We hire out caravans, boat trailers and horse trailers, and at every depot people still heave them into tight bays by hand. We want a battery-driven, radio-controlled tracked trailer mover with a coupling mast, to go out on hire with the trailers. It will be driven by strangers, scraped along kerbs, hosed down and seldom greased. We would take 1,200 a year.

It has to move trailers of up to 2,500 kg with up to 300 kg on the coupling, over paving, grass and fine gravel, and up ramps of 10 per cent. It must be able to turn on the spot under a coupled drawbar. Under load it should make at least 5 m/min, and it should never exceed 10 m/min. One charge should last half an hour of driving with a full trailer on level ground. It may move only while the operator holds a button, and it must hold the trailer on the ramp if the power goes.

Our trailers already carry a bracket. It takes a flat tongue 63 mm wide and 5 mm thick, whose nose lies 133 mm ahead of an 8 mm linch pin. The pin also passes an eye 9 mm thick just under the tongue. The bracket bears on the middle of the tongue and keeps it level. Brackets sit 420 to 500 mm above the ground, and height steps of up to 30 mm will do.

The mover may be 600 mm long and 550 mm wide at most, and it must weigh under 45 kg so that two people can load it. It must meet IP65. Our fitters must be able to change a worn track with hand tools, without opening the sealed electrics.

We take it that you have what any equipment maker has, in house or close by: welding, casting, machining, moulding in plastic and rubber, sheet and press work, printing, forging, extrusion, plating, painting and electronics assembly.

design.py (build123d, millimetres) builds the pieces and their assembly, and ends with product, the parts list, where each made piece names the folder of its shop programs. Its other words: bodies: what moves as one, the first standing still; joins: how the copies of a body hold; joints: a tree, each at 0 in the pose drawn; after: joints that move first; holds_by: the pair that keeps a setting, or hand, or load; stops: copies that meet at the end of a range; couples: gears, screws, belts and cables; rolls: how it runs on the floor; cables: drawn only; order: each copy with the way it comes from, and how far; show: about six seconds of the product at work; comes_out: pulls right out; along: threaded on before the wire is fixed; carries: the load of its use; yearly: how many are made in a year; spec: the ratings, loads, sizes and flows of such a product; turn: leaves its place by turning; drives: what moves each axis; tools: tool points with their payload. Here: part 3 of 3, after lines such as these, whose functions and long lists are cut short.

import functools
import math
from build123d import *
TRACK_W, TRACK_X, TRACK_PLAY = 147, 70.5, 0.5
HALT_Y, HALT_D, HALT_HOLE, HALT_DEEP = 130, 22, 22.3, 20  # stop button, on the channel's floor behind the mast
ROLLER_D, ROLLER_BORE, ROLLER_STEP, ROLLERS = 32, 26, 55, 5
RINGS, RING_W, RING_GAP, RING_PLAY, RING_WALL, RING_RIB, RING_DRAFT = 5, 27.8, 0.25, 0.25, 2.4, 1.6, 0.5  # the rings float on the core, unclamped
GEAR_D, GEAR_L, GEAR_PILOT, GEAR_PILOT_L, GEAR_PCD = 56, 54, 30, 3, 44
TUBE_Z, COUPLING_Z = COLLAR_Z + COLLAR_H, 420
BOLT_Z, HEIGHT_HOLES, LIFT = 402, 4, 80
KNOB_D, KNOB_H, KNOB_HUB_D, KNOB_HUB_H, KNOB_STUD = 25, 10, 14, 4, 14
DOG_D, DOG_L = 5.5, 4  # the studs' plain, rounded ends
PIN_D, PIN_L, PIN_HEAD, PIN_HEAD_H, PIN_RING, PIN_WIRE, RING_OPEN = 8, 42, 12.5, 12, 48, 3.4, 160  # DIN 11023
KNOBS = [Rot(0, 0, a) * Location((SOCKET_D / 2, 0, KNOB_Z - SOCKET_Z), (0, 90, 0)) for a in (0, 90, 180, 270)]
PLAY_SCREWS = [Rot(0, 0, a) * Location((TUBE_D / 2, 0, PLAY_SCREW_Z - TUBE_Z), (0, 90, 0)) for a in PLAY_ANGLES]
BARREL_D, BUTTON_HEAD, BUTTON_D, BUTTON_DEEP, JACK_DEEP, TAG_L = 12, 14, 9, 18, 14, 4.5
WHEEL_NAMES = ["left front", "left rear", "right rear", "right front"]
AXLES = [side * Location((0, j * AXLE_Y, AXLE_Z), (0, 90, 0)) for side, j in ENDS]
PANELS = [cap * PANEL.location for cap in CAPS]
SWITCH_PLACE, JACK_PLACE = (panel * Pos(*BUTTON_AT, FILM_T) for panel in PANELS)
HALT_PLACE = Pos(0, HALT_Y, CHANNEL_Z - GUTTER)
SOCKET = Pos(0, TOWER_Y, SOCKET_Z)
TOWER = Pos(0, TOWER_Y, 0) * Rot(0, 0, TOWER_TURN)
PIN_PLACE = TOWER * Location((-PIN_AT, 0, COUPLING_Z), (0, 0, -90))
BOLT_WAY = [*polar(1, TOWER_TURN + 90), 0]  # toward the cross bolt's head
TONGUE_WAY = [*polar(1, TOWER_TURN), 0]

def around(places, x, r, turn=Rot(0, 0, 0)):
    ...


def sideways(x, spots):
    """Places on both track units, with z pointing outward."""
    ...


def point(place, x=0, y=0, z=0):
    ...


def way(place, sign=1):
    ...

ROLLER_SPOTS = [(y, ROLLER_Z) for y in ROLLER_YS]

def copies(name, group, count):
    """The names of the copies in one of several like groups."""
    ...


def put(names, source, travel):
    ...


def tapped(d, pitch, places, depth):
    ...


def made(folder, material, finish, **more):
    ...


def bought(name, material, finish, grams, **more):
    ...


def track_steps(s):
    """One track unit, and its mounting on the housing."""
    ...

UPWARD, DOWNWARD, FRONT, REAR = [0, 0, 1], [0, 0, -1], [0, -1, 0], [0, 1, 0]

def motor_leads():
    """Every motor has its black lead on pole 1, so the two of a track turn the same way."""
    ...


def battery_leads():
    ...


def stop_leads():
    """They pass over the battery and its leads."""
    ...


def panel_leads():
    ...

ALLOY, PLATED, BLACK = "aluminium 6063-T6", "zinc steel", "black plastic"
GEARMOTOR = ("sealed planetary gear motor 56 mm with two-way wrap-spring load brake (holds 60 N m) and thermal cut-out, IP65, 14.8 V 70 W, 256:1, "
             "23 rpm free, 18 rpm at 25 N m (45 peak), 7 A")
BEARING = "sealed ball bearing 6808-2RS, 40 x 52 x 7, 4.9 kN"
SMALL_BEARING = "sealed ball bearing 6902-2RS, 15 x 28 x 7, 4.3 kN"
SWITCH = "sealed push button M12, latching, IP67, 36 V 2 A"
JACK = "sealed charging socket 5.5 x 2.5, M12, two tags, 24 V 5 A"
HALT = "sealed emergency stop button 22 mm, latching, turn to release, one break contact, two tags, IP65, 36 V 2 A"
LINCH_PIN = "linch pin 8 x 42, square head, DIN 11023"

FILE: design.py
PAIRS = {"Battery": ("XT60 connector pair, 60 A", "yellow plastic", 3.5), "Motor": ("XT30 connector pair, 30 A", "yellow plastic", 1),
         "Panel": ("JST XH connector pair, 4 poles, 3 A", "white plastic", 0.4), "Charge lead": ("JST XH connector pair, 2 poles, 3 A", "white plastic", 0.3),
         "Stop": ("JST XH connector pair, 2 poles, 3 A", "white plastic", 0.3)}
STANDARD = {"End cap screw": "TAPPING 4.2x16", "Frame screw": "ISO4762 M8x170", "Bar bolt": "ISO4017 M8x170", "Roller bolt": "ISO4762 M8x140",
            "Frame dowel": "ISO2338 6x16", "Spindle clip": "DIN6799 8", "Inner core screw": "ISO10642 M5x20", "Outer core screw": "ISO10642 M5x20",
            "Tab screw": "ISO4762 M4x10", "Upper cover screw": "ISO7380 M4x16", "Lower cover screw": "ISO7380 M4x20", "Gearmotor screw": "ISO10642 M5x12",
            "Cup screw": "ISO10642 M4x10", "Disc screw": "ISO10642 M3x6", "Axle screw": "ISO10642 M5x16", "Plate screw": "ISO7380 M4x25", "Play washer": "DIN137 M5",
            "Play screw": "ISO7045 M5x5", "Cross bolt": "ISO4017 M10x60", "Cross nut": "ISO7040 M10", "Clinch nut": "CLINCH M4", "Tray screw": "ISO7380 M4x10",
            "Stud": "STUD M4x10", "Standoff": "STANDOFF M3x12", "Strap nut": "ISO10511 M4", "Board screw": "ISO7045 M3x6"}
ROLLER_PLACES = sideways(TRACK_X + TRACK_W / 2, ROLLER_SPOTS)
NOSE_WEIGHT, PULL = 2950, 2300  # newtons: 300 kg on the tower, and what the tracks pull under it before they slip

product = {
    "name": "Tracked trailer mover, 2500 kg, with high tower",
    "yearly": 1200,
    "pieces": {
        "Housing": made("housing", ALLOY, "anodised aluminium"),
        "End cap": made("end_cap", "ASA", BLACK),
        "Cap gasket": made("cap_gasket", "foam", "black rubber"),
        "Front film": made("front_film", "PC", "#c4c4c6 plastic"),
        "Rear film": made("rear_film", "PC", "#c4c4c6 plastic"),
        "Rating label": made("rating_label", "PC", "#d8d8d8 plastic"),
        "Track": made("track", "rubber NR", "black rubber"),
        "Track frame": made("track_frame", ALLOY, "anodised aluminium"),
        "Outer bar": made("outer_bar", "structural steel S355", PLATED),
        "Inner bar": made("inner_bar", "structural steel S355", PLATED),
        "Bar nut": made("bar_nut", "free-cutting steel 11SMnPb30", PLATED),
        "Frame sleeve": made("frame_sleeve", "aluminium 6061-T6", "aluminium"),
        "Tension spindle": made("tension_spindle", "free-cutting steel 11SMnPb30", PLATED),
        "Tension cam": made("tension_cam", "structural steel S355", PLATED),
        "Roller": made("roller", "aluminium 6061-T6", "aluminium"),
        "Roller sleeve": made("roller_sleeve", "aluminium 6061-T6", "aluminium"),
        "Guide tab": made("guide_tab", "structural steel S355", PLATED),
        "Side cover": made("side_cover", "ASA", BLACK),
        "Motor cup": made("motor_cup", "aluminium A380", "aluminium"),
        "Motor cap": made("motor_cap", "aluminium 6061-T6", "aluminium"),
        "Drive hub": made("drive_hub", "steel C45", PLATED),
        "Wheel core": made("wheel_core", ALLOY, "aluminium"),
        "Wheel ring": made("wheel_ring", "acetal (POM)", "#e8e6e0 plastic"),
        "Guide disc": made("guide_disc", "aluminium 5052-H32", "anodised aluminium"),
        "Outer disc": made("outer_disc", "structural steel S355", "black paint"),
        "Bearing spacer": made("bearing_spacer", "stainless steel 304", "stainless steel"),
        "Bearing hub": made("bearing_hub", "aluminium 6061-T6", "aluminium"),
        "Socket plate": made("socket_plate", "structural steel S355", PLATED),
        "Socket": made("socket", "structural steel S355", PLATED),
        "Thrust disc": made("thrust_disc", "phosphor bronze", "bronze"),
        "Swivel bush": made("swivel_bush", "phosphor bronze", "bronze"),
        "Post": made("post", "structural steel S355", PLATED),
        "Tower tube": made("tower_tube", "structural steel S355", PLATED),
        "Top plate": made("top_plate", "structural steel S960", PLATED),  # the welded tower is baked after plating
        "Pin lug": made("pin_lug", "structural steel S355", PLATED),
        "Tray": made("tray", "aluminium 5052-H32", "aluminium"),
        "Battery strap": made("battery_strap", "aluminium 5052-H32", "aluminium"),
        "Battery pad": made("battery_pad", "foam", "dark grey plastic"),
        "Control board": made("control_board", "FR4", "green plastic"),
        "Track cords": bought("latex-dipped aramid cord 1 mm, 115 turns, 141 wide and 1150 round", "aramid", "yellow plastic", 200),

        "Gearmotor": bought(GEARMOTOR, "steel", "steel", 1300, threads=tapped(5, 0.8, around([Pos(0, 0, 0)], 0, GEAR_PCD / 2), 10)),
        "Gearmotor shaft": bought(GEARMOTOR, "alloy steel 42CrMo4", "blackened steel", 155),
        "Key": bought("parallel key DIN6885 A 6 x 6 x 22, steel C45", "steel C45", "bright steel", 5.8),
        "Circlip": bought("shaft circlip DIN 471 20 x 1.2, groove 19 x 1.3", "spring steel", "blackened spring steel", 1.3, flexible=True),
        "Bush": bought("flanged polymer plain bearing 20 x 23 x 7, flange 30 x 1.5", "PA6-GF30", "dark grey plastic", 1.6),
        "Bearing inner ring": bought(BEARING, "bearing steel", "ground steel", 15),
        "Bearing outer ring": bought(BEARING, "bearing steel", "ground steel", 17),
        "Roller inner ring": bought(SMALL_BEARING, "bearing steel", "ground steel", 7),
        "Roller outer ring": bought(SMALL_BEARING, "bearing steel", "ground steel", 10),
        "Plate spacer": bought("steel spacer sleeve 7 x 4.3 x 5", "steel", PLATED, 0.9),
        "Knob spacer": bought("nylon spacer ring 14 x 8.4 x 4", "PA6", BLACK, 0.5),
        "Grommet": bought("split flush grommet for two 2.8 mm leads, 14 mm countersunk hole, 3.5 mm panel", "rubber", "black rubber", 1.2, flexible=True),
        "Battery": bought("lithium-ion battery pack 4S4P, 14.8 V 11 Ah, 50 A, with protection board and thermistor", "lithium cells in shrink sleeve", "blue plastic", 850),
        "Knob": bought("fluted knob 25, M8x14 stud with dog point", "PA6 on a zinc-plated steel stud", BLACK, 12,
                       threads=[{"male": True, "d": 8, "pitch": 1.25, "from": [0, 0, 0], "to": [0, 0, DOG_L - KNOB_STUD]}]),
        "Linch pin": bought(LINCH_PIN, "mild steel", PLATED, 30),
        "Linch pin ring": bought(LINCH_PIN, "spring steel", PLATED, 10),
        "Power switch": bought(SWITCH, "stainless steel 304", "stainless steel", 5, threads=[{"male": True, "d": BARREL_D, "pitch": 0.75, "from": [0, 0, 0], "to": [0, 0, -12]}]),
        "Power button": bought(SWITCH, "stainless steel 304", "stainless steel", 0.8),
        "Switch nut": bought(SWITCH, "nickel brass", "nickel", 1.1, threads=tapped(BARREL_D, 0.75, [Pos(0, 0, 3)], 3)),
        "Status lamp": {"bought": "LED 3", "finish": "white plastic"},
        "Aerial": bought("self-adhesive film aerial 868 MHz, 40 x 6, with coaxial lead and U.FL plug", "copper on polyimide", BLACK, 0.3),
        "Charge socket": bought(JACK, "pa6, glass-filled", BLACK, 2.6, threads=[{"male": True, "d": BARREL_D, "pitch": 1, "from": [0, 0, 0], "to": [0, 0, -JACK_DEEP]}]),
        "Charge socket nut": bought(JACK, "brass, nickel-plated", "nickel", 2, threads=tapped(BARREL_D, 1, [Pos(0, 0, 4.3)], 4.3)),
        "Sealing washer": {"bought": "NYLON M4", "finish": "white plastic"},
        "Dust cap": bought("rubber dust cap for a 5.5 mm barrel socket", "rubber", "black rubber", 0.8),
        "Stop switch": bought(HALT, "PA6-GF30", "yellow plastic", 15, threads=[{"male": True, "d": HALT_D, "pitch": 1.5, "from": [0, 0, 0], "to": [0, 0, -HALT_DEEP]}]),
        "Stop button": bought(HALT, "PA6", "red plastic", 12),
        "Stop nut": bought(HALT, "PA6-GF30", BLACK, 1.4, threads=tapped(HALT_D, 1.5, [Pos(0, 0, 4)], 4)),
        **{f"{use} {half}": bought(name, "PA6 with brass contacts", finish, grams) for use, (name, finish, grams) in PAIRS.items() for half in ("socket", "plug")},
        **{name: {"bought": size, "finish": PLATED} for name, size in STANDARD.items()},
    },
    "bodies": {
        "chassis": ["Housing-1"],
        **{f"{name} wheel": [*(f"{part}-{w + 1}" for part in ("Drive hub", "Wheel core", "Gearmotor shaft", "Key", "Circlip", "Guide disc", "Outer disc", "Bearing hub", "Bearing outer ring")),
                             *copies("Wheel ring", w, RINGS), *copies("Inner core screw", w, 4), *copies("Outer core screw", w, 4), *copies("Disc screw", w, 4)]
           for w, name in enumerate(WHEEL_NAMES)},
        **{f"roller {k + 1}": [f"Roller-{k + 1}", *copies("Roller outer ring", k, 2)] for k in range(2 * ROLLERS)},
        "post": ["Post-1"],
        "tower": ["Tower tube-1", "Top plate-1", "Pin lug-1", *copies("Play screw", 0, 3), *copies("Play washer", 0, 3)],
        "linch pin": ["Linch pin-1"],
        "pin ring": ["Linch pin ring-1"],
        "cross bolt": ["Cross bolt-1"],
        "cross nut": ["Cross nut-1"],
        "button": ["Power button-1"],
        "stop button": ["Stop button-1"],
    },
    # Every screw in a tapped hole of the track units and the housing goes in with medium thread-locker.
    "joins": [
        ["Socket-1", "Socket plate-1", "weld"], ["Top plate-1", "Tower tube-1", "weld"], ["Pin lug-1", "Tower tube-1", "weld"],  # MAG fillet welds
        ["Front film-1", "End cap-1", "glue"], ["Rear film-1", "End cap-2", "glue"], ["Rating label-1", "Housing-1", "glue"], ["Aerial-1", "End cap-1", "glue"],  # self-adhesive
        ["Status lamp-1", "End cap-1", "glue"], ["Dust cap-1", "Charge socket-1", "press"], ["Battery pad-1", "Battery strap-1", "glue"],
        *[[f"Track-{n}", f"Track cords-{n}", "overmould"] for n in (1, 2)],
        *[[f"Grommet-{n}", "Housing-1", "press"] for n in range(1, 5)],
        *[[f"Bar nut-{n}", f"Inner bar-{n}", "press"] for n in range(1, 5)],
        *[[f"Bush-{n}", f"Outer bar-{n}", "press"] for n in range(1, 5)],
        *[[f"Bearing outer ring-{n}", f"Bearing hub-{n}", "press"] for n in range(1, 5)],
        *[[name, f"Roller-{k + 1}", "press"] for k in range(2 * ROLLERS) for name in copies("Roller outer ring", k, 2)],
        *[[f"Frame dowel-{n}", "Housing-1", "press"] for n in (1, 2)], ["Swivel bush-1", "Socket-1", "press"],
        *[[name, "Tray-1", "press"] for name in (*copies("Stud", 0, 4), *copies("Standoff", 0, 4), *copies("Clinch nut", 0, 2))],
        *[[name, "Control board-1", "solder"] for name in ("Battery socket-1", "Panel socket-1", "Charge lead socket-1", "Stop socket-1", *copies("Motor socket", 0, 4))],
    ],
    "joints": [
        *[{"name": name, "type": "hinge", "on": "chassis", "moves": f"{name} wheel", "at": point(axle, z=TRACK_X + TRACK_W / 2), "axis": [1, 0, 0]} for name, axle in zip(WHEEL_NAMES, AXLES)],
        *[{"name": f"roller {k + 1}", "type": "hinge", "on": "chassis", "moves": f"roller {k + 1}", "at": point(place), "axis": [1, 0, 0]} for k, place in enumerate(ROLLER_PLACES)],
        # The knobs seat on their spacers and their studs run in the post's groove: they keep the tower in and leave it free to turn in its bush.
        {"name": "swivel", "type": "hinge", "on": "chassis", "moves": "post", "at": point(SOCKET), "axis": UPWARD},
        {"name": "cross bolt", "type": "slide", "on": "post", "moves": "cross bolt", "at": point(TOWER, z=BOLT_Z), "axis": BOLT_WAY, "range": [0, 62], "comes_out": True, "after": {"cross nut": 2880}},
        {"name": "cross nut", "type": "screw", "on": "cross bolt", "moves": "cross nut", "at": point(TOWER, z=BOLT_Z), "axis": [-v for v in BOLT_WAY], "pitch": 1.5, "range": [0, 2880], "comes_out": True},
        {"name": "tower height", "type": "slide", "on": "post", "moves": "tower", "at": point(TOWER, z=TUBE_Z), "axis": UPWARD, "range": [0, LIFT], "comes_out": True,
         "after": {"cross nut": 2880, "cross bolt": 62}, "holds_by": ["Cross bolt-1", "Tower tube-1"]},
        {"name": "linch pin", "type": "slide", "on": "tower", "moves": "linch pin", "at": point(PIN_PLACE), "axis": UPWARD, "range": [0, PIN_L + 5], "comes_out": True,
         "after": {"pin ring": RING_OPEN}, "holds_by": "hand"},
        {"name": "pin ring", "type": "hinge", "on": "linch pin", "moves": "pin ring", "at": point(PIN_PLACE, z=PIN_HEAD_H / 2), "axis": BOLT_WAY, "range": [0, RING_OPEN],
         "holds_by": ["Linch pin ring-1", "Linch pin-1"]},  # the ring's ends are offset so that it springs shut; they are drawn in line
        {"name": "power button", "type": "slide", "on": "chassis", "moves": "button", "at": point(SWITCH_PLACE), "axis": way(SWITCH_PLACE, -1), "range": [0, 1.5]},
        {"name": "stop button", "type": "slide", "on": "chassis", "moves": "stop button", "at": point(HALT_PLACE), "axis": DOWNWARD, "range": [0, 4]},
    ],
    "stops": [{"joint": "tower height", "at": 0, "between": ["Tower tube-1", "Post-1"]}, {"joint": "linch pin", "at": 0, "between": ["Linch pin-1", "Top plate-1"]}],
    "couples": [
        *[{"follows": WHEEL_NAMES[rear], "drive": WHEEL_NAMES[front], "between": list(pair), "belt": f"Track-{s + 1}"}  # every ring meshes with the track
          for s, (rear, front) in enumerate(((1, 0), (2, 3))) for pair in zip(copies("Wheel ring", rear, RINGS), copies("Wheel ring", front, RINGS))],
        *[{"follows": f"roller {k + 1}", "drive": drive, "between": [f"Roller-{k + 1}", wheel], "belt": f"Track-{s + 1}"}
          for s, (drive, wheel) in enumerate((("left front", "Wheel ring-3"), ("right front", "Wheel ring-18"))) for k in range(s * ROLLERS, (s + 1) * ROLLERS)],
    ],
    # Each gearmotor's load brake locks against torque from the wheel, without current or control, and is freed only by its motor turning
    "drives": [{"joint": name, "by": [f"Gearmotor-{w + 1}", f"Gearmotor shaft-{w + 1}"], "rated": 25, "peak": 45, "speed": 140, "brake": True} for w, name in enumerate(WHEEL_NAMES)],
    "rolls": {"along": FRONT, "wheels": [["left front", "Wheel ring-3"], ["right front", "Wheel ring-18"]]},
    "tools": [{"on": "Top plate-1", "at": point(TOWER, z=COUPLING_Z), "payload_kg": 300}],
    "carries": [{"on": ["Top plate-1"], "newtons": NOSE_WEIGHT}],
    # Supply rails:
    #   14.8 V from the battery, 28 A rated and 48 A for seconds: 4 mm2 leads, XT60 plug J1, 40 A blade fuse F1, main switch transistors Q1 and Q2.
    #   16.8 V 2 A from the charger: rear socket, 0.5 mm2 leads, plug J7, resettable fuse F2 and diode D1 to the battery, ahead of the main switch.
    #   3.3 V, 150 mA at most, from regulator U5 behind the main switch: controller U6, radio U7, tilt sensor U8 and the status lamp.
    # Left motors: half bridges Q3 to Q6 with gate drivers U1 and U2, XT30 plugs J2 and J3, 1.5 mm2 leads, 12 A peak each.
    # Right motors: Q7 to Q10 with U3 and U4, XT30 plugs J4 and J5, likewise. Shunts report the bridges' current to U6; there are no encoders.
    # Power button: plug J6, in series with Q12, to the gates of Q1 and Q2. Unlatched, or with a broken lead, it cuts the battery from the drives, whatever U6 does.
    # Stop button: plug J9, in series with the power button. Pressed, or with a broken lead, it cuts the drives likewise.
    # After three idle minutes U6 sets the off latch Q12 and Q13, which opens the main switch until the button is unlatched and pressed again.
    # U6 stops the motors without a radio signal, or above 17.5 V, spreads every forward stop over a second, and then shorts their windings; the status lamp is also on J6.
    # By the shunts U6 caps the tracks' joint reverse pull at 0.6 kN, and by U8 it takes ramps only with the front uphill.
    # Brakes: mechanical, with no lead. They also take the trailer's push downhill, so no current flows back to the battery.
    # Aerial: a coaxial lead from socket J8 to the film behind the front panel.
    "cables": [*motor_leads(), *battery_leads(), *panel_leads(), *stop_leads()],
    "order": [
        {"group": "socket", "steps": [{"put": ["Socket plate-1"]}, put("Socket-1", UPWARD, 20), put("Swivel bush-1", UPWARD, 50)]},
        {"group": "tower", "steps": [
            {"put": ["Tower tube-1"]}, put("Pin lug-1", [-v for v in TONGUE_WAY], 30), put("Top plate-1", UPWARD, 20),
            *[put(f"Play {part}-{k + 1}", way(TOWER * place), 15) for k, place in enumerate(PLAY_SCREWS) for part in ("washer", "screw")]]},
        {"put": ["Housing-1"]},
        put("@socket", FRONT, 200), put(copies("Plate spacer", 0, 4), UPWARD, 15), put(copies("Plate screw", 0, 4), UPWARD, 30), put("Rating label-1", UPWARD, 20),
        put(["Stop switch-1", "Stop button-1"], UPWARD, 60), {"put": ["Stop nut-1"], "path": [[0, 0, -40], [0, 140, 0]]},  # through the open rear
        *track_steps(0), *track_steps(1),
        {"group": "board", "steps": [{"put": ["Control board-1"]}, put(["Battery socket-1", *copies("Motor socket", 0, 4), "Panel socket-1", "Charge lead socket-1", "Stop socket-1"], UPWARD, 15)]},
        {"group": "strap", "steps": [{"put": ["Battery strap-1"]}, put("Battery pad-1", DOWNWARD, 55)]},
        {"group": "tray", "steps": [
            {"put": ["Tray-1"]}, put(copies("Stud", 0, 4) + copies("Standoff", 0, 4), DOWNWARD, 20), put(copies("Clinch nut", 0, 2), UPWARD, 20),
            put("@board", UPWARD, 20), put(copies("Board screw", 0, 4), UPWARD, 30),
            put("Battery-1", UPWARD, 30), put("@strap", UPWARD, 60), put(copies("Strap nut", 0, 4), UPWARD, 55)]},
        put("@tray", FRONT, 500), put(copies("Sealing washer", 0, 2), DOWNWARD, 20), put(copies("Tray screw", 0, 2), DOWNWARD, 25),
        {"group": "front cap", "steps": [
            {"put": ["End cap-1"]}, put("Front film-1", way(PANELS[0]), 30), put(["Power switch-1", "Power button-1"], way(PANELS[0]), 40),
            put("Switch nut-1", way(PANELS[0], -1), 45), put(["Status lamp-1", "Aerial-1"], way(PANELS[0], -1), 45)]},
        {"group": "rear cap", "steps": [
            {"put": ["End cap-2"]}, put("Rear film-1", way(PANELS[1]), 30), put("Charge socket-1", way(PANELS[1]), 40),
            put("Charge socket nut-1", way(PANELS[1], -1), 45), put("Dust cap-1", way(PANELS[1]), 20)]},
        put("Cap gasket-2", REAR, 60), put("@rear cap", REAR, 70), put(copies("End cap screw", 1, 4), REAR, 70),
        *[{"put": [name], "path": [[0, 0, 18], [0, -70, 0]]}  # through the open front, the battery last
          for name in (*[f"Motor plug-{n}" for n in (2, 3, 1, 4)], "Charge lead plug-1", "Stop plug-1", "Panel plug-1", "Battery plug-1")],
        put("Cap gasket-1", FRONT, 60), put("@front cap", FRONT, 70), put(copies("End cap screw", 0, 4), FRONT, 70),
        put("Thrust disc-1", UPWARD, 50), put("Post-1", UPWARD, 50),
        *[put(f"{part}-{k + 1}", way(place), 25) for k, place in enumerate(KNOBS) for part in ("Knob spacer", "Knob")],
        put("@tower", UPWARD, 200), put("Cross bolt-1", BOLT_WAY, 70), put("Cross nut-1", [-v for v in BOLT_WAY], 25),
        put("Linch pin-1", UPWARD, 50),  # its ring comes with it, swung open
        {**put("Linch pin ring-1", UPWARD, 50), "turn": {"at": point(PIN_PLACE, z=PIN_HEAD_H / 2), "axis": BOLT_WAY, "angle": RING_OPEN}},
    ],
    "show": [
        {"move": {"roll": 400}, "seconds": 1.8},
        {"move": {"swivel": 180}, "seconds": 1},
        {"move": {"cross nut": 2880}, "seconds": 0.3},
        {"move": {"cross bolt": 62}, "seconds": 0.3},
        {"move": {"tower height": LIFT}, "seconds": 0.7},
        {"move": {"cross bolt": 0}, "seconds": 0.3},
        {"move": {"cross nut": 0}, "seconds": 0.3},
        {"move": {"roll": 0, "swivel": 0}, "seconds": 1.8},
    ],
    "spec": {"size": [475, 540, None], "grams": 35900, "volts": 14.8, "watts": 300, "ip": 65, "run_hours": 0.5,
             "loads": [{"on": "Top plate-1", "newtons": round(math.hypot(*force)), "way": [round(v / math.hypot(*force), 3) for v in force], "at": point(TOWER, z=COUPLING_Z)}
                       for force in ((0, 0, -NOSE_WEIGHT), (0, PULL, -NOSE_WEIGHT))]},
}
